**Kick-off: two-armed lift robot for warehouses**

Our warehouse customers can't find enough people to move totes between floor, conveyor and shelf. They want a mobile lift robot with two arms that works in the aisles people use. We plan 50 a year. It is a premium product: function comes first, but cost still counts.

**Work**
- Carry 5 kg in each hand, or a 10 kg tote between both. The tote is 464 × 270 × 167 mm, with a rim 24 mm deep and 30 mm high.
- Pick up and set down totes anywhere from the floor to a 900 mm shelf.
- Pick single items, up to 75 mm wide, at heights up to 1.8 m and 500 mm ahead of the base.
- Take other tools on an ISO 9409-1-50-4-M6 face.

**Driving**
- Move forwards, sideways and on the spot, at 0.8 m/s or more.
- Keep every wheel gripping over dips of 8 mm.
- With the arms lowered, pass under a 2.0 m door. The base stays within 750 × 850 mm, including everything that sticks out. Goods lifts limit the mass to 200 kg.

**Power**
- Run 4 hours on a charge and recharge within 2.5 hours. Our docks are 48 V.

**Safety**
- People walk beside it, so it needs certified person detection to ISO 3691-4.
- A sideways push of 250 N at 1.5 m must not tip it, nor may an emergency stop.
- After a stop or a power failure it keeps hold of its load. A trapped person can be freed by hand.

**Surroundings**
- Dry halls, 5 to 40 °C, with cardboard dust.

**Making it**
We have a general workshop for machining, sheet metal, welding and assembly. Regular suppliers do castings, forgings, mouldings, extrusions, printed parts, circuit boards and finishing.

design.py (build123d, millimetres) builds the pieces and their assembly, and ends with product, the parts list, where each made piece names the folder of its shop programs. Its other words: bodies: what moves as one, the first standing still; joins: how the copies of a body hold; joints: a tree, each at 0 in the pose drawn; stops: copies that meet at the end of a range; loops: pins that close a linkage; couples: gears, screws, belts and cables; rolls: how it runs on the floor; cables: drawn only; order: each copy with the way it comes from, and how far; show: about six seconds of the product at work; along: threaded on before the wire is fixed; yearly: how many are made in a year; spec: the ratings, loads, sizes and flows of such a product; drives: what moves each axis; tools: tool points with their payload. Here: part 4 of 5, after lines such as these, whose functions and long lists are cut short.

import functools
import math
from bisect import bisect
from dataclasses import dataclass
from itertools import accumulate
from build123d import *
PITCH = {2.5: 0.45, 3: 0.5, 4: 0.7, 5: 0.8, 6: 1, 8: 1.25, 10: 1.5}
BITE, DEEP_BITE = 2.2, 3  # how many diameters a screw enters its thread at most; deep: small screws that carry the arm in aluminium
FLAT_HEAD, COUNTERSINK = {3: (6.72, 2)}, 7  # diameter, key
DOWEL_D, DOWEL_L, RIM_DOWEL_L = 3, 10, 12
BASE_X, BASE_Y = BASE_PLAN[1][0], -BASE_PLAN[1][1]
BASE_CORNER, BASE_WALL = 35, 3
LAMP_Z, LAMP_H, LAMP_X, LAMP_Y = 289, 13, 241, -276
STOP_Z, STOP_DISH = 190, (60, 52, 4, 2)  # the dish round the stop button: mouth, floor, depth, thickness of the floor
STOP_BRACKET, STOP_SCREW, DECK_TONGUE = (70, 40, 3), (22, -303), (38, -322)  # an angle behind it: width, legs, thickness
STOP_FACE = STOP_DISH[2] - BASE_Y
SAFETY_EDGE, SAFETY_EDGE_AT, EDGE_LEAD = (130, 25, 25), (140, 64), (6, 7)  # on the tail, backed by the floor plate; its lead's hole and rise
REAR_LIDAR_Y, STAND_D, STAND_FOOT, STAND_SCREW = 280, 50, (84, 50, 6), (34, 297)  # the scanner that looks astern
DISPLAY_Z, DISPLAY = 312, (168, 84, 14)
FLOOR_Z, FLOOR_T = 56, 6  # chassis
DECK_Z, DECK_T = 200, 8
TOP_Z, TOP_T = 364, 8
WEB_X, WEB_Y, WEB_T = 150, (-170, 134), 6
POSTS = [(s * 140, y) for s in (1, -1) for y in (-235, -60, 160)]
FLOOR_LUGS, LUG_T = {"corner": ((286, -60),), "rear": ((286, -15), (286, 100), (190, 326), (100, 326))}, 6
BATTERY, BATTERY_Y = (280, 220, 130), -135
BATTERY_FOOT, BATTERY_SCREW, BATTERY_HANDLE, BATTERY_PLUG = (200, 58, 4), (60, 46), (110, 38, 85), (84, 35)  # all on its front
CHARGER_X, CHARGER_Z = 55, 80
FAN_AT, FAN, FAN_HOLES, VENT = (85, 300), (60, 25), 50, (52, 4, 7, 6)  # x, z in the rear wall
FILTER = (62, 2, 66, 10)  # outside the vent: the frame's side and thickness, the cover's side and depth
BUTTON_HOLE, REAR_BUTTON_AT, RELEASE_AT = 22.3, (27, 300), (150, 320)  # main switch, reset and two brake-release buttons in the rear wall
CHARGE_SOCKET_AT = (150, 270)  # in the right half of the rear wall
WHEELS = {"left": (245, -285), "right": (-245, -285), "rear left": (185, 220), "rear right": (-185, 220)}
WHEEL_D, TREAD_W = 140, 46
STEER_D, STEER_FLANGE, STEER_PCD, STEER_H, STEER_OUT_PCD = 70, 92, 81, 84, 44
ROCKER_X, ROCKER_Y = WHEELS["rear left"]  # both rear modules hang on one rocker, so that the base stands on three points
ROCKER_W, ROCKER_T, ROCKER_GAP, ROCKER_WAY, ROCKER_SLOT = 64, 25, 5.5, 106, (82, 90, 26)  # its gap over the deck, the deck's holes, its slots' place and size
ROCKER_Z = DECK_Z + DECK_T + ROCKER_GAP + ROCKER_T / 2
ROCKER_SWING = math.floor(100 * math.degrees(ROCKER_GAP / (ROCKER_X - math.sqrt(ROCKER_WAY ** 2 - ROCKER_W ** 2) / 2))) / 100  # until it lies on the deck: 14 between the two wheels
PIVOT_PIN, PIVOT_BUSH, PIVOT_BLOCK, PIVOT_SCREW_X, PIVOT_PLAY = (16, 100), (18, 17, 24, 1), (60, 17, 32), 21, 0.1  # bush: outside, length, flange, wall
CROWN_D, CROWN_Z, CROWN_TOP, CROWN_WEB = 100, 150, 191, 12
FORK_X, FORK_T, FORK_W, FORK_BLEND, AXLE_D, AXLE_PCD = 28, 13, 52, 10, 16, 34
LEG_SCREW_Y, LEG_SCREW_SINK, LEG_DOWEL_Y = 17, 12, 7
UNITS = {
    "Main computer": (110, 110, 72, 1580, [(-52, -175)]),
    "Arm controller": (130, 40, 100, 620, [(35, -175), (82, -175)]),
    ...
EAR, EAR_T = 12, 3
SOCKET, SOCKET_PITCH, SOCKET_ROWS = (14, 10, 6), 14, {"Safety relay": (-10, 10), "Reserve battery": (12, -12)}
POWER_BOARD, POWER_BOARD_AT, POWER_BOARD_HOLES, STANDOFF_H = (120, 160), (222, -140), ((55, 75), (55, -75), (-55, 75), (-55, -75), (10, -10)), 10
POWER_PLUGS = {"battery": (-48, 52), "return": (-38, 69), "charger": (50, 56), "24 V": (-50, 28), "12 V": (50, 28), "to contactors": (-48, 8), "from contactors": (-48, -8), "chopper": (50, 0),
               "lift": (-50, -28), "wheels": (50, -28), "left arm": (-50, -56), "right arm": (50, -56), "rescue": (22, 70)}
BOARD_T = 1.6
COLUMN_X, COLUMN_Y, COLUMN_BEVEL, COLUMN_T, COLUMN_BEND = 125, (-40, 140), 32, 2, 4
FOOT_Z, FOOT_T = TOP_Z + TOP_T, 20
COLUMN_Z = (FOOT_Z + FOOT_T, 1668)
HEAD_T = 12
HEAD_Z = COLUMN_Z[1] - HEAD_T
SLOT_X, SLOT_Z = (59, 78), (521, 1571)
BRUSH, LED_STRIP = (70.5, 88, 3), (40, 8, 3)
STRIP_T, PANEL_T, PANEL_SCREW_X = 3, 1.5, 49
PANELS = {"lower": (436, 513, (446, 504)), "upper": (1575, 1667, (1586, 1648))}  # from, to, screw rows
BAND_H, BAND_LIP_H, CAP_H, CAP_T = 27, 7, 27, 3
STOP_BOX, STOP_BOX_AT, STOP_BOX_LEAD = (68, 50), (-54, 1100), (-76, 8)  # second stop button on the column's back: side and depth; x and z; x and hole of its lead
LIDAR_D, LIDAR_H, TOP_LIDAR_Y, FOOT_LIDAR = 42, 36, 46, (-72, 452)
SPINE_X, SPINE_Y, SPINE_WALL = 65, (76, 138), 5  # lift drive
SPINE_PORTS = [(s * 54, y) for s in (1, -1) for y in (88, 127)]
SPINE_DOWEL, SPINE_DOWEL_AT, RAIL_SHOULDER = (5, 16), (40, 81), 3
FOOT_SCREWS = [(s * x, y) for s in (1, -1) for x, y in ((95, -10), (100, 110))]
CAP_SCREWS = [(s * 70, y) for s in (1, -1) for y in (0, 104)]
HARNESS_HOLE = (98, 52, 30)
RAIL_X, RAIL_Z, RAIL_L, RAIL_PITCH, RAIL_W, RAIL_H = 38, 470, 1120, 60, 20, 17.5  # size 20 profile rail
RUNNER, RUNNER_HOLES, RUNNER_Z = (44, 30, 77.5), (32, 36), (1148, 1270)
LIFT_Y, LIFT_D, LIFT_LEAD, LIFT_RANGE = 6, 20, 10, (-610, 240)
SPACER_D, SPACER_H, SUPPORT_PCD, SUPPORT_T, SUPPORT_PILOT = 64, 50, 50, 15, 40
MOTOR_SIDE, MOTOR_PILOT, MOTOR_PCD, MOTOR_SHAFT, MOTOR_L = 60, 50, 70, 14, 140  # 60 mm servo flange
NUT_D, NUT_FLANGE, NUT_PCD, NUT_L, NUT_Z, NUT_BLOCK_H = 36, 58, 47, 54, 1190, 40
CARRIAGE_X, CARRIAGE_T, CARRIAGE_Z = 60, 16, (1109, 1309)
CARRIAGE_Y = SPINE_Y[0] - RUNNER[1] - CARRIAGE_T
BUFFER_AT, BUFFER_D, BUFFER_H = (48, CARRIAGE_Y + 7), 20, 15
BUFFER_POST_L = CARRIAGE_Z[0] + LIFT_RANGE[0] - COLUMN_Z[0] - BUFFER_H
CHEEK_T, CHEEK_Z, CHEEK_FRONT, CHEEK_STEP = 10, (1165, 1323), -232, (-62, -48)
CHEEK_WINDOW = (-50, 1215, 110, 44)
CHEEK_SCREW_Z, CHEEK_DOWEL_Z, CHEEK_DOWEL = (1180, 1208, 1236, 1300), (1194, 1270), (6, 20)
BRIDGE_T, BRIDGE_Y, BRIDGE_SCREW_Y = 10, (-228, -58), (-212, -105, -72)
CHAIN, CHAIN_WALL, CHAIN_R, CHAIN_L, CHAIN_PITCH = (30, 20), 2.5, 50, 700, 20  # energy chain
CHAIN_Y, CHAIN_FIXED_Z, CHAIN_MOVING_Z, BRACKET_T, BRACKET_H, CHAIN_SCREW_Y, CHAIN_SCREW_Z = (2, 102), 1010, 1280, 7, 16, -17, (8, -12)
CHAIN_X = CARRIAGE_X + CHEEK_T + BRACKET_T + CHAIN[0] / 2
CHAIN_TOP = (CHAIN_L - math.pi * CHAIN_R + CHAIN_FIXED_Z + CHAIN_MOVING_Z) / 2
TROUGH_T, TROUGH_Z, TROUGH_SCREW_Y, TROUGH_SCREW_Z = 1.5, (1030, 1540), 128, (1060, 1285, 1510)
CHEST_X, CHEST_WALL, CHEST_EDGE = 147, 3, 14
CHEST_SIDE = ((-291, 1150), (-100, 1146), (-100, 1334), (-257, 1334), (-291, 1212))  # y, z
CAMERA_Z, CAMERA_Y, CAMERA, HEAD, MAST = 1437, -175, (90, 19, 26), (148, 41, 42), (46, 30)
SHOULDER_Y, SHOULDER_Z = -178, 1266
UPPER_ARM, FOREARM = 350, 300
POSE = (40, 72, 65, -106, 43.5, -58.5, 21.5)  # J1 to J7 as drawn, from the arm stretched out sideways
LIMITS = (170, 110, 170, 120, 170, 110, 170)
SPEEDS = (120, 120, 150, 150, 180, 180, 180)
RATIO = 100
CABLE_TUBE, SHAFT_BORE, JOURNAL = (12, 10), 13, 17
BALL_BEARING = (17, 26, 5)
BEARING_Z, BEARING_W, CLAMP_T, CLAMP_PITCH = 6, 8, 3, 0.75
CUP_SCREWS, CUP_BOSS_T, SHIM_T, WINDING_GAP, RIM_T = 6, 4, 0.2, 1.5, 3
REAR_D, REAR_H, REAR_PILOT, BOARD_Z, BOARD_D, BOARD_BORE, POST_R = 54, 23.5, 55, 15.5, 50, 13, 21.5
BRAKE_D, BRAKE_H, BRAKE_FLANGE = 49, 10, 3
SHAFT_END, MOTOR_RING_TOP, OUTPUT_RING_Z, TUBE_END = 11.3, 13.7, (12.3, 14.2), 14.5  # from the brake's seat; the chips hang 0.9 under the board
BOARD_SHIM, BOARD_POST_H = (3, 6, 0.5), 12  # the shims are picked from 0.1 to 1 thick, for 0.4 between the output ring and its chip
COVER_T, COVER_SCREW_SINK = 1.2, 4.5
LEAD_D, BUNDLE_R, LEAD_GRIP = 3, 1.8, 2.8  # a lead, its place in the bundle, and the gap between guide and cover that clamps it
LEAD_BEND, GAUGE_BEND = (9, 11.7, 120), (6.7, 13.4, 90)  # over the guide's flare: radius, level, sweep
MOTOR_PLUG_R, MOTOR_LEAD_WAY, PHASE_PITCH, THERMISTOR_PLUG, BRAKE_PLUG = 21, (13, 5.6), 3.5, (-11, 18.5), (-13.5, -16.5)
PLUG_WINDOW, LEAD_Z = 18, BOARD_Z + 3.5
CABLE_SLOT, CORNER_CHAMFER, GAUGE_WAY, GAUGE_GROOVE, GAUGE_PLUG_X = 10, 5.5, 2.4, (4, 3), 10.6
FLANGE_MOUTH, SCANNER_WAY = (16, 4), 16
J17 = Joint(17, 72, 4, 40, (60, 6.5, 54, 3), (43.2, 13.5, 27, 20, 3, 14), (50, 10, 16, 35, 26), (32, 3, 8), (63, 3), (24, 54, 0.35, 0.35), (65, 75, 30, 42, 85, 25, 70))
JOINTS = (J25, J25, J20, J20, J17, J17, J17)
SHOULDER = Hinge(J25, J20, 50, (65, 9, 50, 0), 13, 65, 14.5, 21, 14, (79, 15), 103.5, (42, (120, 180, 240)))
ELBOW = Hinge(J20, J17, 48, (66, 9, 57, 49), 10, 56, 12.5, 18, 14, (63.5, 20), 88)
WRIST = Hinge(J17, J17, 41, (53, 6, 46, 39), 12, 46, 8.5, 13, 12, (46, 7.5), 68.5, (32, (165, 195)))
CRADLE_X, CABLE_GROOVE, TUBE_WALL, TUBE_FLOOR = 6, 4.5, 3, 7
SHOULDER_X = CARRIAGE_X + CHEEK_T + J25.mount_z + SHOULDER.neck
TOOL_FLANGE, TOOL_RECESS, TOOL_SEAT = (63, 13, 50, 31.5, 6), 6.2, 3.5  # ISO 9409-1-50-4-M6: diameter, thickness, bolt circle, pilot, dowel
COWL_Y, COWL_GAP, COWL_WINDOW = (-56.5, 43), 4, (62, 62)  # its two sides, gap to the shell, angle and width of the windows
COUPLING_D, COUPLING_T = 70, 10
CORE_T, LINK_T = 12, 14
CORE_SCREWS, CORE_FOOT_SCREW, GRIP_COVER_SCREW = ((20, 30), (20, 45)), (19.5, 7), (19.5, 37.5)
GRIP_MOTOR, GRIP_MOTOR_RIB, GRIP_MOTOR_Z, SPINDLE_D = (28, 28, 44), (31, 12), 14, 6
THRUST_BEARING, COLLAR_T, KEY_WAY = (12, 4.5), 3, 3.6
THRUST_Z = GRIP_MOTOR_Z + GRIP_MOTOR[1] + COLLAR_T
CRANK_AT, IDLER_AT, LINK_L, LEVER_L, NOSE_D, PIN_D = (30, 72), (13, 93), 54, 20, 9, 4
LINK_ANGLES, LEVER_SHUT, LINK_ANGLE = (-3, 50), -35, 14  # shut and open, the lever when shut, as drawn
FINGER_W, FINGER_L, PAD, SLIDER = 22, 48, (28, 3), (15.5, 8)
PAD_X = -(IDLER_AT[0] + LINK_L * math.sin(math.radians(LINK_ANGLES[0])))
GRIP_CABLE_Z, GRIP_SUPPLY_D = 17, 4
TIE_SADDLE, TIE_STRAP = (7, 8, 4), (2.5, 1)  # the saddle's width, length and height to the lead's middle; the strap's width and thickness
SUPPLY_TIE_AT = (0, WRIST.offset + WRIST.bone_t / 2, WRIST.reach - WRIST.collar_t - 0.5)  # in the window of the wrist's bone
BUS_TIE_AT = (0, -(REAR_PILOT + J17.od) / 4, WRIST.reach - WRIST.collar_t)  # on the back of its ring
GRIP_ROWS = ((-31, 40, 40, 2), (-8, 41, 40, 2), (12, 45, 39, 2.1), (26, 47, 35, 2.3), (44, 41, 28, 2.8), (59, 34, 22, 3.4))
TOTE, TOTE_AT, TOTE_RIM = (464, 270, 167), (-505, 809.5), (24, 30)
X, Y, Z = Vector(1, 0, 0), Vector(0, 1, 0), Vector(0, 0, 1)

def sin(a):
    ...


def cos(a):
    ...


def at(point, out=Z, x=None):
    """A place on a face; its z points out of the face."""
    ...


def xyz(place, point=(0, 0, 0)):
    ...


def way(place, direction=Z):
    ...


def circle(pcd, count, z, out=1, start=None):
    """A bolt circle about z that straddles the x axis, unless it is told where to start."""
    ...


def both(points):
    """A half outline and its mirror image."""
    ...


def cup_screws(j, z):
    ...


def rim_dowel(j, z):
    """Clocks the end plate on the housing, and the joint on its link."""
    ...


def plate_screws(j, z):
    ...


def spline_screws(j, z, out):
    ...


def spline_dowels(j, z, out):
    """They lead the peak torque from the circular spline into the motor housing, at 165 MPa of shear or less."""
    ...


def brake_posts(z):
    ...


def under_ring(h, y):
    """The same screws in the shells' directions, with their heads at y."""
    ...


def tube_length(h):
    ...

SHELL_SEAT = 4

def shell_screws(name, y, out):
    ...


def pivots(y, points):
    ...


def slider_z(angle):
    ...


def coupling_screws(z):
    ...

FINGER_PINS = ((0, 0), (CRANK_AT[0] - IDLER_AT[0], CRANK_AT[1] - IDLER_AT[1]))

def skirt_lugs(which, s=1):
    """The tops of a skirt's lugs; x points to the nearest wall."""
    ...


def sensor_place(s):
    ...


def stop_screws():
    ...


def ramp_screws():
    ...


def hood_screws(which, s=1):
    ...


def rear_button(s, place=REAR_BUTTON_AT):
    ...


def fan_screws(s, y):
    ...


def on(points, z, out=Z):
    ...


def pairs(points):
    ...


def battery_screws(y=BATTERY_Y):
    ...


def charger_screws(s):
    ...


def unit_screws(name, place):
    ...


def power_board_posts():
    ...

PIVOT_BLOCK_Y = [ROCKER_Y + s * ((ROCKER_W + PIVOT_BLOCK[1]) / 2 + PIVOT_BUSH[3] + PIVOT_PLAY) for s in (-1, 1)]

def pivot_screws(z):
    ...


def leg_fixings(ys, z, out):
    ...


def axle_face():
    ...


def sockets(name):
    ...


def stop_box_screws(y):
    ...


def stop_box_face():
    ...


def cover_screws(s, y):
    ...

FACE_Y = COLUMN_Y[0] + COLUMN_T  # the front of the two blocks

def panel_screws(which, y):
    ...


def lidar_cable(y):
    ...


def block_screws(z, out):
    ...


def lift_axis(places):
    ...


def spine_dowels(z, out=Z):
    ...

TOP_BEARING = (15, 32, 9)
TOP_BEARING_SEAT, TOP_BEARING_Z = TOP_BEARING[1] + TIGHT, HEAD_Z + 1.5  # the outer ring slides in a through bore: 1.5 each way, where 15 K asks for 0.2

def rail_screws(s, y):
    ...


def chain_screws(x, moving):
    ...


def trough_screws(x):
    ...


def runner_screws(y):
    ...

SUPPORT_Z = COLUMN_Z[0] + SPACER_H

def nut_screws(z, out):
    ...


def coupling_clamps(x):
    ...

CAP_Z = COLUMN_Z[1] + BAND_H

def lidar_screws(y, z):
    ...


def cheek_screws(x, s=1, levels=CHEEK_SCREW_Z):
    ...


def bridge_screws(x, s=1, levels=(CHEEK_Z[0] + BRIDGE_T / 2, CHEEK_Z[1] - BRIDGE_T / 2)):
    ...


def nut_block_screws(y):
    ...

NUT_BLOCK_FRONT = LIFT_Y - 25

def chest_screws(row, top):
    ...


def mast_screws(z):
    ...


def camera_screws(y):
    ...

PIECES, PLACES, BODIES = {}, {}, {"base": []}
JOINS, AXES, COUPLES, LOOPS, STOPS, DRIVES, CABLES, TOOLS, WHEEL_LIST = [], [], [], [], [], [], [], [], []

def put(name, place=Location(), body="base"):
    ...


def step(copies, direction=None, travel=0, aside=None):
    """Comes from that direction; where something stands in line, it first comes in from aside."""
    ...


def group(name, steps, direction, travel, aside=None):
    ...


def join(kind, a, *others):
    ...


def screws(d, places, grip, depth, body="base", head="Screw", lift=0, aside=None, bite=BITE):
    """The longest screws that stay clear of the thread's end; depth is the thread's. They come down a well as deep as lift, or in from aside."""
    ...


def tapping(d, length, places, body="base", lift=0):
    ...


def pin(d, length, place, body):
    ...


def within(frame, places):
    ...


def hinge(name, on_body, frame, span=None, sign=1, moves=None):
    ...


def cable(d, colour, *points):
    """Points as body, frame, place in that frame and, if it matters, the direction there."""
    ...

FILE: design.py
def strand(j, frame, out, fixed, moving, seat, heading, bend):
    """One lead's way over the guide's flare and down the cable tube. seat: its radius and angle in the bundle; heading: toward its plug; bend: radius, level and sweep.
    The bundle lies straight in the middle of the joint's range, and twists as one between the clamp and the output."""
    (r, angle), (radius, level, sweep), (x, y, _) = seat, bend, way(frame.inverse() * out, -X)
    twist, top, foot = math.degrees(math.atan2(y, x)), j.brake_z + level, j.gauge_z + 4
    throat = frame * Pos(r * cos(angle), r * sin(angle), top) * Rot(0, 0, heading)
    return [*((fixed, throat, (radius * (1 - cos(a)), 0, radius * sin(a)), (-sin(a), 0, -cos(a))) for a in range(sweep, -1, -30)),
            (fixed, frame * Rot(0, 0, angle + twist / 2), (r, 0, (top + foot) / 2)), (moving, out * Rot(0, 0, angle), (-r, 0, foot), -Z)]


def joint_module(name, j, frame, out, fixed, moving):
    """Builds one joint on the bench. frame is its housing's place and out its output's. Gives the steps, the drive's two parts and the output flange."""
    rotor, back, front, rear = name + " rotor", way(frame), way(frame, -Z), frame * Pos(0, 0, j.brake_z)

    def part(piece, body=fixed, place=frame):
        return put(f"{piece} {j.size}", place, body)

    def bearing(z):
        return [put("Ball bearing outer", frame * Pos(0, 0, z), fixed), put("Ball bearing inner", frame * Pos(0, 0, z), rotor)]

    housing, stator, plate, spline, case, cap, seal = map(part, ("Motor housing", "Stator", "End plate", "Circular spline", "Gear housing", "Bearing cap", "Output seal"))
    shaft, magnets, cam = (part(piece, rotor) for piece in ("Motor shaft", "Rotor", "Wave generator"))
    flange, shim, cup, gauge, tube = (part(piece, moving, out) for piece in ("Output flange", "Friction shim", "Flexspline", "Torque gauge", "Cable tube"))
    clamp = part("Clamp ring", moving, out * Pos(0, 0, j.boss_z - CLAMP_T))
    first, second, spring = bearing(j.wall_z + 1), bearing(j.plate_z), put("Wave spring", frame * Pos(0, 0, j.plate_z + BALL_BEARING[2]), fixed)
    races = [part("Output bearing outer", fixed, frame * Pos(0, 0, BEARING_Z)), part("Output bearing inner", moving, out * Pos(0, 0, BEARING_Z))]
    brake, disc = part("Brake", fixed, rear), part("Brake disc", rotor, rear)
    motor_ring, output_ring = put("Motor encoder ring", rear, rotor), put("Output encoder ring", rear, moving)
    tube_bush, tube_seal = put("Tube bush", rear * Pos(0, 0, SHAFT_END), rotor), put("Tube seal", out * Pos(0, 0, j.spline_z), moving)
    bushes = (put("Motor lead bush", rear * Pos(0, MOTOR_PLUG_R, 0), fixed), put("Gauge lead bush", out * at((-CABLE_TUBE[1] / 2, 0, j.gauge_z), X), moving),
              put("Flange bush", out * Pos(0, 0, FLANGE_MOUTH[1]), moving))
    dowel = pin(DOWEL_D, RIM_DOWEL_L, frame * rim_dowel(j, j.rim_z - DOWEL_L / 2)[0], fixed)
    keys = [pin(j.spline[3], DOWEL_L, frame * p, fixed) for p in spline_dowels(j, j.wall_z - DOWEL_L / 2, 1)]
    board, guide = (put(piece, rear * Pos(0, 0, BOARD_Z), fixed) for piece in ("Driver board", "Lead guide"))
    join("glue", board, guide)
    join("glue", housing, stator, first[0])  # retaining compound; the rear bearing floats
    join("glue", plate, bushes[0])
    join("glue", flange, bushes[2])
    join("glue", shaft, magnets)
    join("glue", tube, bushes[1], output_ring)
    join("glue", gauge, cup)
    join("press", shaft, first[1], second[1], cam, disc, motor_ring, tube_bush)
    join("press", tube, tube_seal)
    join("press", housing, dowel, *keys)
    join("press", cap, seal)
    join("press", case, races[0])
    join("press", flange, races[1], tube)
    hinge(rotor, fixed, frame)
    COUPLES.append({"follows": rotor, "drive": name, "ratio": -RATIO, "between": [cam, cup], "unit": True})
    winding, side = j.plate_z - WINDING_GAP - j.brake_z, j.motor[3] / 2 + 1.5 - MOTOR_PLUG_R
    y, z, leaves = (MOTOR_PLUG_R + side, winding - 1, -Y) if side > 5 else (MOTOR_PLUG_R + max(side, 0), winding, (0, -max(side, 0), 2))
    for x in (-PHASE_PITCH, 0, PHASE_PITCH):  # motor phases, 1.3 mm2 each
        cable(2, "orange", (fixed, rear, (x, y, z), leaves), (fixed, rear, (x, MOTOR_PLUG_R, -3.5), Z), (fixed, rear, (x, MOTOR_PLUG_R, BOARD_Z), Z))
    cable(1, "blue", (fixed, rear, (-PHASE_PITCH / 2, y, z), leaves), (fixed, rear, (-PHASE_PITCH / 2, MOTOR_PLUG_R, -3.5), Z), (fixed, rear, (-PHASE_PITCH / 2, MOTOR_PLUG_R, 0), Z), (fixed, rear, (*THERMISTOR_PLUG, BOARD_Z), Z))
    cable(1.5, "yellow", (fixed, rear, (*BRAKE_PLUG, BRAKE_H), Z), (fixed, rear, (*BRAKE_PLUG, BOARD_Z), Z))
    z, top = j.gauge_z, BOARD_Z + BOARD_T  # the gauge's lead is soldered to its tabs, and lies in the bundle of the other leads
    cable(1, "white", (fixed, rear, (GAUGE_PLUG_X + 1.2, 0, top), Z), *strand(j, frame, out, fixed, moving, (3.1, 52), -14, GAUGE_BEND),
          (moving, out, (-6.5, 0, z), -X), (moving, out, (0.2 - j.cup[2] / 2, 0, z), -X), (moving, out, (-j.cup[2] / 2 - 3, 0, j.boss_z + 1.4), Z))
    output = [step(flange), *group(name + " cap", [step(cap), step(seal, front, 6)], back, 22), step(races, back, 15), step(clamp, back, 8), step(bushes[2], front, 7), step(tube, back, 18), step(bushes[1], way(out, -X), 2)]
    # The cap backs the outer ring while the housing is pressed on. The circular spline goes over the round cup in the open, and the wave generator enters last, turned slowly with the brake lifted.
    gear = [*output, step(case, back, j.length), step(shim, back, j.length), *group(name + " cup", [step(cup), step(gauge, front, 4)], back, j.length),
            screws(j.cup[4], within(out, cup_screws(j, j.boss_z + CUP_BOSS_T)), CUP_BOSS_T + SHIM_T, 2 * j.cup[4], moving), step(tube_seal, back, j.length),
            step(spline, back, j.length), screws(j.spline[3], within(frame, spline_screws(j, j.wall_z, 1)), j.spline[1], j.spline_z - j.ledge_z, fixed)]
    # Cam, brake hub and magnet ring are pressed on while the shaft's other end stands on an anvil, so that no force passes the balls.
    steps = [step(housing), step(stator, back, 34), step(dowel, back, 6), step(keys, front, 8),
             *group(name + " shaft", [step(shaft), step(magnets, back, 50), step(first, front, 20), step(second, back, 20), step(tube_bush, back, 11)], back, 60),
             step(spring, back, 15), step(plate, back, 20), screws(3, within(frame, plate_screws(j, j.mount_z - (COUNTERSINK - FLAT_HEAD[3][0]) / 2)), RIM_T, 6, fixed, "Countersunk screw"), step(bushes[0], back, 8),
             step(cam, front, 12), step([brake, disc], back, 16), step([put("Board shim", rear * p, fixed) for p in brake_posts(BRAKE_FLANGE)], back, 10),
             step([put("Board standoff", rear * p, fixed) for p in brake_posts(BOARD_Z - BOARD_POST_H)], back, 16), step(motor_ring, back, 7),
             *group(name + " gear", gear, front, j.length), screws(3, within(frame, circle(j.tie_pcd, j.count, 3.5, -1, 0)), j.split_z - 3.5, 9, fixed, bite=DEEP_BITE),
             step(output_ring, back, 4), step(board, back, BOARD_Z), step(guide, back, 8), step(put("Joint cover", rear, fixed), back, REAR_H),
             screws(2.5, within(rear, brake_posts(REAR_H - COVER_SCREW_SINK)), REAR_H - COVER_SCREW_SINK - BOARD_Z, 5, fixed)]
    return steps, [stator, magnets], flange


def arm_frames(side, pose=POSE):
    """The frame of each link, from the carriage's to the tool's: z along the arm, y along the bending axes."""
    frames = [at((side * SHOULDER_X, SHOULDER_Y, SHOULDER_Z), X * side, -Z * side)]
    for k, (angle, length) in enumerate(zip(pose, (0, 0, 0, UPPER_ARM, 0, FOREARM, 0))):
        frames.append(frames[-1] * Pos(0, 0, length) * (Rot(0, side * angle, 0) if k % 2 else Rot(0, 0, side * angle)))
    return frames


TOOL_Z = WRIST.output + TOOL_FLANGE[1]
FINGER_AT = (IDLER_AT[0] + LINK_L * sin(LINK_ANGLE), IDLER_AT[1] + LINK_L * cos(LINK_ANGLE))
GRIP_TRAVEL = [round(slider_z(a) - slider_z(LINK_ANGLE), 3) for a in LINK_ANGLES]


def gripper(name, frame, hand):
    """A lead screw pushes the slider, which swings two cranks; with the idlers they keep the fingers parallel."""
    sides, spindle_body, grip = (frame, frame * Rot(0, 0, 180)), name + " spindle", name + " grip"
    halves = [put("Gripper frame", f, hand) for f in sides]
    motor, spindle = put("Gripper motor", frame * Pos(0, 0, GRIP_MOTOR_Z), hand), put("Gripper spindle", frame * Pos(0, 0, GRIP_MOTOR_Z), spindle_body)
    slider, top = put("Gripper slider", frame * Pos(0, 0, slider_z(LINK_ANGLE)), grip), way(frame, -Y)
    AXES.append({"name": grip, "type": "slide", "on": hand, "moves": grip, "at": xyz(frame, (0, 0, slider_z(LINK_ANGLE))), "axis": way(frame), "range": GRIP_TRAVEL})
    STOPS.extend({"joint": grip, "at": end, "between": [slider, halves[0]]} for end in GRIP_TRAVEL)
    hinge(spindle_body, hand, frame)
    COUPLES.append({"follows": spindle_body, "drive": grip, "ratio": -360 / PITCH[SPINDLE_D], "between": [spindle, slider]})
    DRIVES.append({"joint": grip, "by": [motor, spindle], "rated": 620, "peak": 700, "speed": 12})  # 110 N a finger; the screw locks itself
    thrust = [put("Thrust bearing shaft washer", frame * Pos(0, 0, THRUST_Z), spindle_body), put("Thrust bearing housing washer", frame * at((0, 0, THRUST_Z + THRUST_BEARING[1]), -Z), hand)]
    steps, pads = [step(halves[0]), *group(name + " gripper drive", [step([motor, spindle]), step(thrust, way(frame), 42), step(slider, way(frame), 30)], top, 25)], []
    for f, which in zip(sides, ("upper", "lower")):
        crank_body, idler_body, finger_body = (f"{name} {which} {part}" for part in ("crank", "idler", "finger"))
        finger_frame = f * Pos(FINGER_AT[0], 0, FINGER_AT[1])
        crank, idler = (put(piece, f * Pos(x, 0, z) * Rot(0, LINK_ANGLE, 0), body) for piece, (x, z), body in (("Gripper crank", CRANK_AT, crank_body), ("Gripper idler", IDLER_AT, idler_body)))
        finger, pad = put("Gripper finger", finger_frame, finger_body), put("Finger pad", finger_frame * at((PAD_X + PAD[1], 0, FINGER_L - 1 - PAD[0] / 2), -X, Z), finger_body)
        posts = [pin(PIN_D, 2 * CORE_T, f * p, hand) for p in pivots(-CORE_T, [CRANK_AT, IDLER_AT])]
        pins = [pin(PIN_D, FINGER_W, finger_frame * p, finger_body) for p in pivots(-FINGER_W / 2, FINGER_PINS)]
        for half in halves:
            join("press", half, *posts)
        join("press", finger, *pins)
        join("glue", finger, pad)
        hinge(crank_body, hand, f * pivots(0, [CRANK_AT])[0])
        hinge(idler_body, hand, f * pivots(0, [IDLER_AT])[0])
        hinge(finger_body, crank_body, finger_frame * pivots(0, FINGER_PINS)[1])
        nose = CRANK_AT[0] - LEVER_L * cos(LEVER_SHUT + LINK_ANGLE - LINK_ANGLES[0]), 0, slider_z(LINK_ANGLE)
        LOOPS.extend([{"between": [finger_body, idler_body], "at": xyz(finger_frame), "axis": way(f, Y)}, {"type": "slot", "between": [grip, crank_body], "at": xyz(f, nose), "axis": way(f, Y), "along": way(f, X)}])
        steps += [step(posts, top, 15), *group(finger_body, [step(finger), step(pad, way(f, -X), 4), step([crank, idler], way(f, -Z), 30), step(pins, top, FINGER_W + 1)], top, 30)]
        pads.append(pad)
    coupling, dowel = put("Gripper coupling", frame, hand), pin(TOOL_FLANGE[4], DOWEL_L, frame * Pos(-TOOL_FLANGE[2] / 2, 0, -DOWEL_L / 2), hand)
    join("press", coupling, dowel)
    steps += [step(halves[1], top, 25), *(screws(3, within(f, pivots(CORE_T - 6, CORE_SCREWS)), CORE_T - 6, CORE_T, hand) for f in sides),
              step(coupling, way(frame, -Z), 4), screws(3, within(frame, coupling_screws(3.5)), COUPLING_T - 3.5, 7, hand), step(dowel, way(frame, -Z), 6)]
    steps = [*group(name + " gripper", steps, way(frame), 7), screws(6, within(frame, circle(TOOL_FLANGE[2], 4, COUPLING_T - 6.5)), COUPLING_T - 6.5, TOOL_FLANGE[1] - 1, hand)]
    for f in sides:
        cover, lamp = put("Gripper cover", f, hand), put("Status lamp", f * at((0, GRIP_ROWS[0][2] - 2.4, -14), Y), hand)
        join("glue", cover, lamp)
        for x, colour in ((1, "red"), (-1, "black")):
            cable(0.8, colour, (hand, f, (x, GRIP_ROWS[0][2] - 2.4, -14), -Y), (hand, f, (x, 36.6, -12), (0, -0.2, 1)), (hand, f, (x, 35.9, -1), Z), (hand, f, (x, 35.7, COUPLING_T), Z),
                  (hand, f, (x, 28, GRIP_MOTOR_Z + 9), -Y), (hand, f, (x, GRIP_MOTOR[2] / 2, GRIP_MOTOR_Z + 9), -Y))
        steps += [*group(cover, [step(cover), step(lamp, way(f, Y), 4)], way(f, Y), 45), screws(3, within(f, pivots(CORE_T + 4, both([GRIP_COVER_SCREW]))), 4, 7, hand, lift=16)]
    TOOLS.append({"on": coupling, "at": xyz(frame, (0, 0, FINGER_AT[1] + FINGER_L - PAD[0] / 2)), "payload_kg": 5})
    return steps, pads


def wrist_ties(wrist, body, bone):
    """Their saddles are bonded to the bone with epoxy, so that the loops don't pull on their plugs."""
    supply, bus = put("Supply lead tie", wrist * at(SUPPLY_TIE_AT, -Z, X), body), put("Bus lead tie", wrist * at(BUS_TIE_AT, -Z, Y), body)
    join("glue", bone, supply, bus)
    return [step(supply, way(wrist, Y), 15), step(bus, way(wrist, -Y), 15)]


def wrist_loops(wrist, tool, wrist_body, hand):
    """Power and bus leave the board of J7, pass their ties and reach the gripper in two loops, one above the wrist and one below, which stay slack at both ends of J7's range."""
    z, board = WRIST.output - J17.brake_z - LEAD_Z, 20
    supply, bus = (wrist * Pos(x, y, seat - TIE_SADDLE[2]) for x, y, seat in (SUPPLY_TIE_AT, BUS_TIE_AT))
    cable(GRIP_SUPPLY_D, "black", (wrist_body, wrist, (0, board, z), Y), (wrist_body, supply, (0, -4, 0), Y), (wrist_body, supply, (0, 15, 0), Y), (hand, tool, (0, 116, -52), Z),
          (hand, tool, (0, 70, GRIP_CABLE_Z), -Y), (hand, tool, (0, 40, GRIP_CABLE_Z), -Y), (hand, tool, (0, GRIP_MOTOR[0] / 2, GRIP_CABLE_Z), -Y))
    cable(LEAD_D, "black", (wrist_body, wrist, (3.5, board, z), Y), (wrist_body, wrist, (13, 33, z - 4.5), X), (wrist_body, wrist, (33, 0, z + 1), -Y), (wrist_body, bus, (4, 0, 0), -X), (wrist_body, bus, (-4, 0, 0), -X),
          (wrist_body, wrist, (-34, -50, z + 10), (0, -1, 0.4)), (wrist_body, wrist, (-18, -68, z + 32), (1, 0, 0.8)), (wrist_body, wrist, (26, -44, z + 64), (0.4, 0, 1)),
          (hand, tool, (20, -62, GRIP_CABLE_Z - 12), (-1, -0.2, 1)), (hand, tool, (0, -46, GRIP_CABLE_Z), Y), (hand, tool, (0, -GRIP_MOTOR[0] / 2, GRIP_CABLE_Z), Y))

def arm(name, side):
    """Gives the steps that build the cheek with J1, those of the arm from there outward, and the finger pads."""
    frames, links = arm_frames(side), ["carriage", *(f"{name} link {k}" for k in range(1, 8))]
    hinges = (SHOULDER, SHOULDER, SHOULDER, ELBOW, ELBOW, WRIST, WRIST)
    lengths = (0, 0, 0, UPPER_ARM, 0, FOREARM, 0)
    cases, hubs, benches = [], [], []
    for k, (j, h) in enumerate(zip(JOINTS, hinges)):
        joint = f"{name} J{k + 1}"
        if k % 2:
            case, hub = frames[k] * at((0, h.offset, lengths[k]), -Y, -Z), frames[k + 1] * at((0, h.offset, 0), Y, Z)
        else:
            z = h.output if k else -h.neck
            case, hub = frames[k] * at((0, 0, z), -Z, Y), frames[k + 1] * at((0, 0, z), Z, -Y)
        # The controller keeps each arm off the chest, the column, the base and the other arm
        hinge(joint, links[k], hub, (-LIMITS[k] - POSE[k], LIMITS[k] - POSE[k]), side, links[k + 1])
        steps, motor, flange = joint_module(joint, j, case, hub * Rot(180, 0, 0), links[k], links[k + 1])
        dowel = pin(DOWEL_D, DOWEL_L, hub * circle(j.hub[0], 1, -DOWEL_L / 2)[0], links[k + 1])
        join("press", flange, dowel)
        DRIVES.append({"joint": joint, "by": motor, "rated": j.torque[0], "peak": j.torque[1], "speed": SPEEDS[k], "brake": True})
        cases.append(case), hubs.append(hub), benches.append([*steps, step(dowel, way(hub), 6)])

    def mount(k, seat):
        """Joint k goes into its ring; its screws bear so far behind its mounting face."""
        j = JOINTS[k]
        return [*group(f"{name} J{k + 1}", benches[k], way(cases[k], -Z), REAR_H + 4),
                screws(j.rim[1], within(cases[k], circle(j.rim[0], j.count, j.mount_z + seat)), seat + RIM_T, 2 * j.rim[1] + 2.2, links[k],
                       lift=45 if k == 5 else REAR_H, aside=-Y * 600 if k in (3, 5) else None, bite=DEEP_BITE if k == 5 else BITE)]

    def bolt(j, place, pcd, seat, body, lift=0):
        return screws(j.hub[1], within(place, circle(pcd, j.count, seat)), seat, j.hub[2] - 1, body, lift=lift)

    def shells(part, frame, body, core):
        outer, inner = put(f"{part} outer shell", frame, body), put(f"{part} inner shell", frame * Rot(0, 0, 180), body)
        join("clamp", core, outer, inner)
        return [step(outer, way(frame, Y), 72), step(inner, way(frame, -Y), 130 if part == "Forearm" else 68, -Y * 600 if part == "Forearm" else None), tapping(2.9, 13, within(frame, shell_screws(part, SHELL_SEAT, Y)), body, 50)]

    def leads(k, *points):
        """Supply, return and bus from the board of joint k through its hollow shaft, and on along these points to the next board."""
        j = JOINTS[k]
        for o, colour, angle, heading in ((3.1, "red", 112, 167), (-3.1, "black", 232, 186), (0, "green", 352, 280)):
            cable(LEAD_D, colour, *strand(j, cases[k], hubs[k] * Rot(180, 0, 0), links[k], links[k + 1], (BUNDLE_R, angle), heading, LEAD_BEND),
                  (links[k + 1], hubs[k], (0, o, -8), Z), *((links[k + 1], f, (x, o, z), v) for f, x, z, v in points))

    cheek = put("Cheek", Pos((side - 1) * (CARRIAGE_X + CHEEK_T / 2), 0, 0), "carriage")
    first, steps, covers = [step(cheek), *mount(0, CHEEK_T)], [], []
    for k, h, part, tube_name in ((1, SHOULDER, "Shoulder", None), (3, ELBOW, "Elbow", "Upper arm tube"), (5, WRIST, "Wrist", "Forearm tube")):
        j, body, seat, t = h.joint, links[k], hubs[k - 1], h.foot[1]
        if tube_name:
            tube, root, seat = put(tube_name, seat, body), seat, seat * Pos(0, 0, tube_length(h))
            dowel = pin(DOWEL_D, DOWEL_L, seat * circle(h.foot[2], 1, -DOWEL_L / 2)[0], body)
            join("press", tube, dowel)
            steps += [step(tube, way(root), 7), bolt(j, root, j.hub[0], TUBE_FLOOR, body, lift=tube_length(h)), step(dowel, way(root), 6)]
        steps += [step(put(part + " neck", seat, body), way(seat), 7), bolt(j, seat, h.foot[2], t, body), *mount(k, h.ring_t - j.rim[1] - 0.2)]
        level, sockets_z = t + (j.hub[1] + 1) / 2, j.brake_z + LEAD_Z - j.mount_z
        leads(k - 1, (seat, 0, level - 9.5, Z), (seat, 9.5, level, X), (seat, h.mount, level, X), (seat, h.mount + sockets_z, h.neck - BOARD_D / 2 + 3, Z))
        middle, ring_back = frames[k] * Pos(0, 0, lengths[k]), h.mount + h.ring_t
        if h is SHOULDER:
            steps += [step(put("Shoulder cowl", middle, body), way(middle, -Y), 100), screws(3, within(middle, under_ring(h, COWL_Y[0])), -COWL_Y[0] - ring_back, 7, body, "Button screw")]
        if h is WRIST:
            steps += [step(put("Wrist cap", middle, body), way(middle), 40), screws(3, within(middle, under_ring(h, -ring_back - 4)), 4, 6, body, lift=12)]
        if tube_name:
            steps += shells(part, middle, body, tube)
        steps += [*group(f"{name} {part.lower()} bone", [step(put(part + " bone", hubs[k], links[k + 1])), *mount(k + 1, h.collar_t)], way(hubs[k]), 7),
                  bolt(j, hubs[k], j.hub[0], h.bone_t - CORNER_CHAMFER, links[k + 1])]
        level, x = h.bone_t - CABLE_GROOVE / 2, h.reach - sockets_z
        leads(k, (hubs[k], 0, level - 9.5, Z), (hubs[k], 9.5, level, X), (hubs[k], x - 9.5, level, X), (hubs[k], x, level - 9.5, -Z), (hubs[k], x, BOARD_D / 2 - 3 - h.offset, -Z))
        core = next(c for c in BODIES[links[k + 1]] if c.startswith("Gear housing"))
        if h is WRIST:
            cuff = put("Wrist cuff", frames[6], links[6])
            join("glue", cuff, next(c for c in BODIES[links[6]] if c.startswith("Motor housing")))
            hub_cap, bone = put("Wrist hub cap", hubs[k], links[6]), next(c for c in BODIES[links[6]] if c.startswith("Wrist bone"))
            join("glue", hub_cap, bone)  # adhesive tape
            steps += [step(cuff, way(frames[6]), 78), step(hub_cap, way(hubs[k]), 20), *wrist_ties(frames[6], links[6], bone)]
        else:
            covers += shells("Upper arm" if h is SHOULDER else "Forearm", frames[k + 1], links[k + 1], core)
    steps += [step(put("Tool flange", hubs[6], links[7]), way(hubs[6]), 7), bolt(J17, hubs[6], J17.hub[0], TOOL_SEAT, links[7])]
    tool = frames[7] * Pos(0, 0, TOOL_Z) * Rot(0, 0, 90)
    hand, pads = gripper(name, tool, links[7])
    wrist_loops(frames[6], frames[7] * Pos(0, 0, TOOL_Z), links[6], links[7])
    return first, [*steps, *covers, *hand], pads


def wheel_module(name, x, y):
    """A steered fork with a hub motor; the fork's leg stands on the inner side."""
    steer, drive = name + " steer", name + " wheel"
    frame, seat = Pos(x, y, 0) * Rot(0, 0, 180 * (x < 0)), Pos(x, y, DECK_Z)
    carrier, grip = ("rocker", DECK_T + ROCKER_GAP + ROCKER_T) if y == ROCKER_Y else ("base", DECK_T)
    axle = frame * at((0, 0, WHEEL_D / 2), -X, Y)
    case, output, crown, leg = put("Steering actuator", seat, carrier), put("Steering output", seat, steer), put("Wheel crown", frame, steer), put("Wheel leg", frame, steer)
    dowels = [pin(DOWEL_D, DOWEL_L, frame * p, steer) for p in leg_fixings(LEG_DOWEL_Y, CROWN_Z - DOWEL_L / 2, Z)]
    join("press", leg, *dowels)
    fork = [step(leg), step(dowels, Z, 6), step(crown, Z, 6), screws(8, within(frame, leg_fixings(LEG_SCREW_Y, CROWN_TOP - LEG_SCREW_SINK, Z)), CROWN_TOP - LEG_SCREW_SINK - CROWN_Z, 18, steer)]
    stator, rotor, tyre = put("Hub motor stator", axle, steer), put("Hub motor rotor", axle, drive), put("Tyre", axle, drive)
    hinge(steer, carrier, seat, (-135, 135))
    hinge(drive, steer, at((x, y, WHEEL_D / 2), X))
    DRIVES.extend([{"joint": steer, "by": [case, output], "rated": 18, "peak": 45, "speed": 180}, {"joint": drive, "by": [stator, rotor], "rated": 17, "peak": 50, "speed": 820, "brake": True}])
    WHEEL_LIST.append([drive, tyre])
    steps = [step([case, output]), *group(name + " fork", fork, -Z, 6), screws(5, within(frame, circle(STEER_OUT_PCD, 6, CROWN_TOP - CROWN_WEB, -1)), CROWN_WEB, 10.5, steer),
             step([stator, rotor, tyre], way(frame, X), 10), screws(5, within(frame * axle_face(), circle(AXLE_PCD, 4, 0)), FORK_T, 9.5, steer)]
    if carrier == "rocker":
        steps.append(step(put("Rocker spacer", seat, carrier), Z, STEER_H + 1))
    return [*group(name + " module", steps, -Z, DECK_Z + STEER_H - FLOOR_Z), screws(5, within(seat, circle(STEER_PCD, 4, grip)), grip, 8, carrier)]


def rocker():
    """The floor sets its angle, so that all four wheels bear, whatever the floor's dips and the frame's warp."""
    pivot = Pos(0, ROCKER_Y, ROCKER_Z)
    beam, blocks = put("Rocker", pivot, "rocker"), [put("Pivot block", Pos(0, y, ROCKER_Z)) for y in PIVOT_BLOCK_Y]
    bushes, axle = [put("Pivot bush", pivot * at((0, s * ROCKER_W / 2, 0), Y * s), "rocker") for s in (-1, 1)], pin(*PIVOT_PIN, pivot * at((0, -PIVOT_PIN[1] / 2, 0), Y), "base")
    join("press", beam, *bushes)
    join("press", axle, *blocks)
    hinge("rocker", "base", pivot * at((0, 0, 0), Y), (-ROCKER_SWING, ROCKER_SWING))
    AXES[-1]["holds_by"] = "load"
    STOPS.extend({"joint": "rocker", "at": s * ROCKER_SWING, "between": [beam, "Middle deck-1"]} for s in (-1, 1))
    steps = [step(blocks[0]), step(axle, Y, 20), *group("rocker beam", [step(beam), step(bushes[0], -Y, 18), step(bushes[1], Y, 18)], Y, PIVOT_PIN[1]), step(blocks[1], Y, 20)]
    return [*group("rocker", steps, Z, 10), screws(8, pivot_screws(DECK_Z + DECK_T + PIVOT_BLOCK[2]), PIVOT_BLOCK[2], DECK_T)]


def chassis():
    deck_top, floor_top = DECK_Z + DECK_T, FLOOR_Z + FLOOR_T
    floor, deck, top = put("Floor plate", Pos(0, 0, FLOOR_Z)), put("Middle deck", Pos(0, 0, DECK_Z)), put("Top deck", Pos(0, 0, TOP_Z))
    webs = [put("Web plate", at((s * WEB_X - WEB_T / 2, sum(WEB_Y) / 2, (floor_top + DECK_Z) / 2), X, Y)) for s in (1, -1)]
    posts = [put("Frame post", Pos(x, y, deck_top)) for x, y in POSTS]
    for plate, members in ((floor, webs), (deck, webs + posts)):
        join("weld", plate, *members)
    steps = [step(floor), step(webs, Z, 10), step(deck, Z, 10), step(posts, Z, 10), *rocker(),
             step(put("Battery", Pos(0, BATTERY_Y, floor_top)), -Y, 340), screws(6, on(battery_screws(), floor_top + BATTERY_FOOT[2]), BATTERY_FOOT[2], FLOOR_T + 2)]
    for name, unit in UNITS.items():
        for x, y in unit[4]:
            steps += [step(put(name, Pos(x, y, deck_top)), Z, 20), screws(4, on(unit_screws(name, (x, y)), deck_top + EAR_T), EAR_T, DECK_T)]
    standoffs = [put("Standoff", p) for p in on(power_board_posts(), deck_top)]
    steps += [step(standoffs, Z, 8), step(put("Power board", Pos(*POWER_BOARD_AT, deck_top + STANDOFF_H)), Z, 20), screws(3, on(power_board_posts(), deck_top + STANDOFF_H + BOARD_T), BOARD_T, 5)]
    for s in (1, -1):
        steps += [step(put("Charging contact", Pos(s * CHARGER_X, BASE_Y, floor_top)), Y, 40), screws(4, on(charger_screws(s), FLOOR_Z, -Z), FLOOR_T, 8.5)]
    for name, (x, y) in WHEELS.items():
        steps += wheel_module(name, x, y)
    return [*steps, step(top, Z, 10), screws(10, on(POSTS, FOOT_Z), TOP_T, 18)]


def column():
    z0, z1 = COLUMN_Z
    lift = Pos(0, LIFT_Y, 0)
    foot, head, plate, spacer = put("Foot plate"), put("Head plate"), put("Carriage plate", body="carriage"), put("Support spacer", lift * Pos(0, 0, z0))
    motor, shaft = put("Lift motor", lift * Pos(0, 0, FOOT_Z)), put("Lift motor shaft", lift * Pos(0, 0, FOOT_Z), "lift screw")
    screw, nut, coupling = put("Ball screw", lift, "lift screw"), put("Ball nut", lift * Pos(0, 0, NUT_Z), "carriage"), put("Shaft coupling", lift * Pos(0, 0, FOOT_Z), "lift screw")
    support = [put("Screw support", lift * Pos(0, 0, SUPPORT_Z)), put("Screw support sleeve", lift * Pos(0, 0, SUPPORT_Z), "lift screw")]
    bearing = [put("Top bearing outer", lift * Pos(0, 0, TOP_BEARING_Z)), put("Top bearing inner", lift * Pos(0, 0, TOP_BEARING_Z), "lift screw")]
    circlip = put("Circlip", lift * Pos(0, 0, TOP_BEARING_Z + TOP_BEARING[2]), "lift screw")
    clamps = within(lift * Pos(0, 0, FOOT_Z), coupling_clamps(4))
    join("clamp", coupling, screw, shaft)
    join("press", screw, support[1], bearing[1])
    join("snap", screw, circlip)
    spine, dowels = put("Spine"), [[pin(*SPINE_DOWEL, p, "base") for p in spine_dowels(z - SPINE_DOWEL[1] / 2)] for z in (z0, HEAD_Z)]
    join("press", spine, *dowels[0], *dowels[1])
    guide = [step(spine), step(dowels[0], -Z, 10), step(dowels[1], Z, 10)]
    for s in (1, -1):
        rail = put("Rail", Pos(s * RAIL_X, SPINE_Y[0], RAIL_Z))
        guide += [step(rail, -Y, 5), screws(5, rail_screws(s, SPINE_Y[0] - RAIL_H + 8.5), RAIL_H - 8.5, 10),
                  step([put("Runner", Pos(s * RAIL_X, SPINE_Y[0], z), "carriage") for z in RUNNER_Z], Z, 490)]
    guide += [step(plate, -Y, 5), screws(5, [Pos(s * RAIL_X, 0, z) * p for s in (1, -1) for z in RUNNER_Z for p in runner_screws(CARRIAGE_Y + 6)], CARRIAGE_T - 6, 7, "carriage"),
              step(put("Chain trough"), X, 5), screws(4, trough_screws(SPINE_X + TROUGH_T), TROUGH_T, 7, head="Button screw")]
    drive = [step([screw, nut]), step(put("Nut block", body="carriage"), Z, 480), screws(5, lift_axis(nut_screws(NUT_Z - 10, -Z)), 10, 10.5, "carriage"), step(support, -Z, 60), step(coupling, -Z, 18),
             screws(3, clamps[1:], 4, 8, "lift screw")]
    feet = on(pairs([BUFFER_AT]), z0), on(pairs([BUFFER_AT]), HEAD_Z, -Z)
    posts, buffers = ([[put(piece, f * Pos(0, 0, z)) for f in pair] for pair in feet] for piece, z in (("Buffer post", 0), ("Buffer", BUFFER_POST_L)))
    STOPS.extend({"joint": "lift", "at": end, "between": [plate, pair[0]]} for end, pair in zip(LIFT_RANGE, buffers))
    AXES.append({"name": "lift", "type": "slide", "on": "base", "moves": "carriage", "at": [0, SPINE_Y[0] - RAIL_H / 2, sum(RUNNER_Z) / 2], "axis": [0, 0, 1], "range": list(LIFT_RANGE)})
    hinge("lift screw", "base", lift * Pos(0, 0, SUPPORT_Z))
    COUPLES.append({"follows": "lift screw", "drive": "lift", "ratio": -360 / LIFT_LEAD, "between": [screw, nut], "unit": True})
    DRIVES.append({"joint": "lift", "by": [motor, shaft], "rated": 1050, "peak": 2500, "speed": 150, "brake": True})  # the coupling sets the peak

    def end_fittings(which, k, z, out, block_grip, post_grip):
        return [step(put(which + " block"), -out, 5), screws(4, block_screws(z + out.Z * block_grip, out), block_grip, 10),
                step(posts[k], -out, 5), screws(6, on(pairs([BUFFER_AT]), z + out.Z * post_grip, out), post_grip, 14)]

    grommets = [put("Harness grommet", p) for p in on(pairs([HARNESS_HOLE[:2]]), z0)]
    join("glue", foot, *grommets)
    steps = [step(foot), step(grommets, Z, 30), *end_fittings("Lower", 0, z0, -Z, FOOT_T - 6, FOOT_T - 7), step([motor, shaft], -Z, 32), screws(5, lift_axis(circle(MOTOR_PCD, 4, FOOT_Z - 8, -1)), 8, 10.5), step(spacer, Z, 15),
             *group("guide", guide, Z, 10), screws(8, on(SPINE_PORTS, FOOT_Z + 9, -Z), FOOT_T - 9, 20),
             *group("lift drive", drive, Z, 60), screws(3, clamps[:1], 4, 8, "lift screw", lift=25),
             *(screws(5, lift_axis(circle(SUPPORT_PCD, 4, SUPPORT_Z + SUPPORT_T - 6))[k:k + 1], SPACER_H + SUPPORT_T - 6, 11, lift=7, aside=X * s * 120) for k, s in enumerate((1, -1, -1, 1))),
             screws(6, [p * Rot(180, 0, 0) for p in nut_block_screws(NUT_BLOCK_FRONT)], CARRIAGE_Y - NUT_BLOCK_FRONT, 13, "carriage"),
             step(buffers[0], Z, 13), *group("column head", [step(head), *end_fittings("Upper", 1, HEAD_Z, Z, HEAD_T - 6, HEAD_T), step(buffers[1], -Z, 13)], Z, 14), screws(8, on(SPINE_PORTS, z1), HEAD_T, 20), step(bearing, Z, 25), step(circlip, Z, 15)]
    steps = [*group("column", steps, Z, MOTOR_L + 5), *(screws(8, on([(x, y)], z0 - 3), FOOT_T - 3, TOP_T, lift=4, aside=(3 * x, 0, 0)) for x, y in FOOT_SCREWS), step(put("Centre strip"), -Y, 5)]
    face = FACE_Y - STRIP_T - PANEL_T
    for which in PANELS:
        cover = put(which.capitalize() + " panel")
        steps += [step(cover, -Y, 5), screws(4, panel_screws(which, face), STRIP_T + PANEL_T, 9, head="Button screw")]
        if which == "lower":
            shelf, (y, z) = put("Lidar shelf"), FOOT_LIDAR
            grommet = put("Scanner grommet", lidar_cable(face))
            join("glue", cover, shelf, grommet)
            steps.append(step(grommet, -Y, 6))
            steps += group("foot lidar", [step(shelf), step(put("Lidar", Pos(0, y, z)), Z, 5), screws(3, lidar_screws(y, z - 4), 4, 6.5)], -Y, 10)
    return steps


def covers():
    top, steps = CAP_Z + CAP_H, []
    for s, side in ((1, "left"), (-1, "right")):
        cover, brush = put("Column cover " + side), put("Brush strip", Pos(s * sum(BRUSH[:2]) / 2, FACE_Y + BRUSH[2] / 2, SLOT_Z[0]))
        join("glue", cover, brush)
        steps += [*group(cover, [step(cover), step(brush, Y, 5)], X * s, 80), screws(4, cover_screws(s, COLUMN_Y[1]), COLUMN_T, 6, head="Button screw")]
    grommet = put("Stop lead grommet", at((STOP_BOX_LEAD[0], COLUMN_Y[1], STOP_BOX_AT[1]), Y))
    join("glue", cover, grommet)
    steps += [step(grommet, Y, 5), step([put("Rear stop box", stop_box_face()), put("Rear stop head", stop_box_face())], Y, 10), screws(4, stop_box_screws(COLUMN_Y[1] + EAR_T), EAR_T + COLUMN_T, 9)]
    cap, strip, bung = put("Column cap"), put("Band LED strip"), put("Hand drive plug", Pos(0, LIFT_Y, top))
    join("glue", cap, strip)
    join("press", cap, bung)
    steps += [step(put("Light band"), Z, 15), *group("column cap", [step(cap), step(strip, -Z, 20), step(put("Lidar", Pos(0, TOP_LIDAR_Y, top)), Z, 5), screws(3, lidar_screws(TOP_LIDAR_Y, top - CAP_T), CAP_T, 6.5)], Z, 30),
              screws(4, on(CAP_SCREWS, COLUMN_Z[1] + 5), 5, 9), step(bung, Z, 8)]
    stand = [step(put("Scanner stand")), step(put("Lidar", Pos(0, REAR_LIDAR_Y, FOOT_LIDAR[1]) * Rot(0, 0, 180)), Z, 5), screws(3, lidar_screws(REAR_LIDAR_Y, FOOT_LIDAR[1] - 4), 4, 6.5)]
    steps += [*group("rear lidar", stand, Z, 10), screws(4, on(pairs([STAND_SCREW]), FOOT_Z + STAND_FOOT[2]), STAND_FOOT[2], TOP_T)]
    skirt, stop = put("Front skirt"), at((0, STOP_FACE - 1, STOP_Z), -Y, X)
    sensors = [put("Floor sensor", sensor_place(s) * Pos(0, 0, 0.5)) for s in (1, -1)]
    join("glue", skirt, *sensors)
    steps += [*group("front skirt", [step(skirt), *(step(c, way(sensor_place(s)), 14) for c, s in zip(sensors, (1, -1))), step(put("Stop button ring", stop * Pos(0, 0, -1)), -Y, 3),
                                     step([put("Stop button body", stop), put("Stop button head", stop)], -Y, 48), step(put("Stop bracket"), Y, 45),
                                     step(put("Stop button nut", stop * Pos(0, 0, -1 - STOP_DISH[3] - STOP_BRACKET[2])), Y, 45)], -Y, 160),
              screws(4, skirt_lugs("front"), LUG_T, FLOOR_T), screws(5, stop_screws(), STOP_BRACKET[2], DECK_T + 1)]
    hood, front, display = put("Front hood"), put("Front panel"), put("Display", at((0, BASE_WALL - BASE_Y, DISPLAY_Z), -Y, X))
    join("glue", front, hood, display)
    steps += group("front hood", [step(hood), step(front, -Y, 5), step(display, Y, 5)], -Y, 200)
    steps += [screws(4, pair, pair[0].position.Z - FOOT_Z, TOP_T + 2.5, head="Bright screw", lift=40, aside=-Y * 250) for pair in (ramp_screws()[:2], ramp_screws()[2:])]
    for s, side in ((1, "left"), (-1, "right")):
        corner, lamp, rear, wall = (put(f"{piece} {side}") for piece in ("Corner skirt", "Corner lamp", "Rear hood", "Side wall"))
        fitted = []
        fittings = {"Main switch": REAR_BUTTON_AT} if s > 0 else {"Reset button": REAR_BUTTON_AT, "Charge socket": CHARGE_SOCKET_AT}
        for button, spot in {**fittings, "Release button": RELEASE_AT}.items():
            place = rear_button(s, spot)
            fitted += [step(put(button, place), Y, 32), step(put(button + " nut", place * Pos(0, 0, -BASE_WALL)), -Y, 30)]
        join("glue", rear, wall)
        leds = put("LED strip", at((s * (BASE_X - BASE_WALL - 0.5), LAMP_Y - LED_STRIP[0] / 2 + 12, LAMP_Z), -X * s, Y))
        join("glue", lamp, corner, leds)
        holder, mat = (put(f"Filter {part}", at((s * FAN_AT[0], BASE_Y, FAN_AT[1]), Y, X)) for part in ("frame", "cover"))
        join("snap", holder, mat)
        tail, edge = put("Rear skirt " + side), put("Safety edge", at((s * SAFETY_EDGE_AT[0], BASE_Y, SAFETY_EDGE_AT[1]), Y, X))
        join("glue", tail, edge)
        steps += [*group(corner, [step(corner), step(lamp, (s, -1, 0), 8), step(leds, -X * s, 5)], (s, -1, 0), 12, X * s * 140), screws(4, skirt_lugs("corner", s), LUG_T, FLOOR_T),
                  *group(tail, [step(tail), step(edge, Y, 5)], Y, 60), screws(4, skirt_lugs("rear", s), LUG_T, FLOOR_T),
                  step(put("Corner hood " + side), Z, 290), screws(4, hood_screws("front", s), 6, TOP_T, lift=55),
                  *group(rear, [step(rear), step(wall, (s, 1, 0), 8), *fitted, step(put("Fan", at((s * FAN_AT[0], BASE_Y - BASE_WALL, FAN_AT[1]), Y, X)), -Y, 5), step(holder, Y, 5), tapping(4.2, 16, fan_screws(s, BASE_Y + FILTER[1])), step(mat, Y, 12)], X * s, 30, (s * 100, 120, 0)),
                  screws(4, hood_screws("rear", s), 6, TOP_T, lift=55)]
    return steps


def chest(cheeks):
    levels = (CHEEK_Z[0] + BRIDGE_T / 2, CHEEK_Z[1] - BRIDGE_T / 2)
    steps, outer = [], CARRIAGE_X + CHEEK_T
    for s, cheek in zip((1, -1), cheeks):
        dowels = [pin(*CHEEK_DOWEL, p, "carriage") for p in cheek_screws(outer - CHEEK_DOWEL[1], s, CHEEK_DOWEL_Z)]
        join("press", "Carriage plate-1", *dowels)
        steps += [step(dowels, X * s, 12), *group(f"cheek {s}", cheek, X * s, 25), screws(6, cheek_screws(outer, s), CHEEK_T, 12, "carriage")]
        if s > 0:
            steps.append(step([put("Bridge", Pos(0, 0, z), "carriage") for z in levels], -X, 10))
        steps.append(screws(5, bridge_screws(outer, s), CHEEK_T, 10.5, "carriage"))
    chain = [put("Chain bracket", Pos(CHAIN_X, CHAIN_Y[1], CHAIN_FIXED_Z)), put("Energy chain"), put("Chain bracket", Pos(CHAIN_X, CHAIN_Y[0], CHAIN_MOVING_Z), "carriage")]
    steps += [step(put("Chain spacer"), X, 5), step(chain, -Y, 22, X * 60), screws(4, chain_screws(outer + BRACKET_T, False), outer + BRACKET_T - SPINE_X, 8.5),
              screws(4, chain_screws(outer + BRACKET_T, True), BRACKET_T, 8, "carriage")]
    head = [step(put("Camera head", body="carriage")), step(put("Depth camera", at((0, CAMERA_Y, CAMERA_Z), -Y, X), "carriage"), -Y, 28), screws(3, camera_screws(CAMERA_Y + CAMERA[2] + 4), 4, 5, "carriage"),
            step(put("Chest top", body="carriage"), -Z, 5), tapping(4.2, 13, mast_screws(CHEST_SIDE[2][1] - CHEST_WALL), "carriage")]
    return steps, [step(put("Chest bottom", body="carriage"), -Z, 125), screws(4, chest_screws("rear", False), 5, 9, "carriage", lift=30, aside=-Y * 350), *group("chest top", head, Z, 75),
                   screws(4, chest_screws("rear", True), 5, 9, "carriage"), screws(4, chest_screws("mast", True), 5, 9, "carriage", lift=10, aside=-Y * 350),
                   step(put("Chest front", body="carriage"), -Y, 70), *(screws(4, chest_screws("front", top), 5, 9, "carriage", lift=30, aside=-Y * 350) for top in (True, False))]


ORDER = [*chassis(), *column()]
ARMS = [arm("left", 1), arm("right", -1)]
CHEST = chest([a[0] for a in ARMS])
ORDER += [*CHEST[0], *covers(), *CHEST[1], *ARMS[0][1], *ARMS[1][1]]
ORDER.append(step(put("Tote", Pos(0, *TOTE_AT), "left link 7"), -Y, 180))


# ======== Harness
DECK_TOP = DECK_Z + DECK_T
FREE_SOCKETS = {(name, k): [(x + p[0], y + p[1], DECK_TOP + p[2] - SOCKET[2]) for p in sockets(name)] for name, unit in UNITS.items() for k, (x, y) in enumerate(unit[4])}
LEVELS = {"red": 326, "orange": 332, "brown": 338, "grey": 338, "yellow": 344, "green": 350, "blue": 355, "black": 348}  # each rail runs at its own height under the top deck, but brown and grey share one


def socket(name, k=0, front=False):
    return FREE_SOCKETS[name, k].pop(0 if front else -1)


RELAY_OUTPUT = socket("Safety relay")  # one plug for both coils and both mirror contacts


def plug(name):
    return POWER_BOARD_AT[0] + POWER_PLUGS[name][0], POWER_BOARD_AT[1] + POWER_PLUGS[name][1], DECK_TOP + STANDOFF_H + BOARD_T


def bent(d, corners, body="base"):
    """The points of a cable that runs straight from corner to corner and bends at 3.5 diameters."""
    points = [Vector(*c) for c in corners]
    ways = [(b - a).normalized() for a, b in zip(points, points[1:])]
    out = [(points[0], ways[0])]
    for p, u, v in zip(points[1:], ways, ways[1:]):
        if t := 3.5 * d * math.tan(math.radians(u.get_angle(v)) / 2):
            out += [(p - u * t, u), (p + v * t, v)]
    return [(body, Location(), tuple(p), v) for p, v in [*out, (points[-1], ways[-1])]]


def lead(d, colour, start, *rest, tail=()):
    """Up from a socket to the rail's level, over corners given in x and y, and down into the last socket or on through corners in space."""
    z, corners = LEVELS[colour], [start, (*start[:2], LEVELS[colour])]
    corners += [p if len(p) > 2 else (*p, z) for p in rest] if isinstance(rest[-1], list) else [*((*p[:2], z) for p in rest), rest[-1]]
    cable(d, colour, *bent(d, corners), *tail)


def riser(d, colour, start, over, o, end):
    """Up the column, through the energy chain, and through the left cheek's window into the chest; o: its place in the bundle, and its height in the window."""
    (x, y, _), (dx, dy, dz), (front, rear) = HARNESS_HOLE, o, CHAIN_Y
    cheek, z, lane = CARRIAGE_X + CHEEK_T / 2, CHEEK_WINDOW[1], CHAIN_X + dx
    bow = [("base" if a < 180 else "carriage", Pos(lane, (front + rear) / 2, CHAIN_TOP) * Rot(a, 0, 0), (0, CHAIN_R + dy, 0), Z) for a in range(0, 181, 45)]
    tail = bent(d, [(lane, front - dy, CHAIN_MOVING_Z), (lane, front - dy, z + 22), (cheek, -24, z + dz), (cheek, -62, z + dz), (30 + dx, -92 + dy, z + 20), *end], "carriage")
    lead(d, colour, start, *over, (x + dx, y + dy), [x + dx, y + dy, 700], [lane, rear + dy, 900], [lane, rear + dy, CHAIN_FIXED_Z], tail=bow + tail)
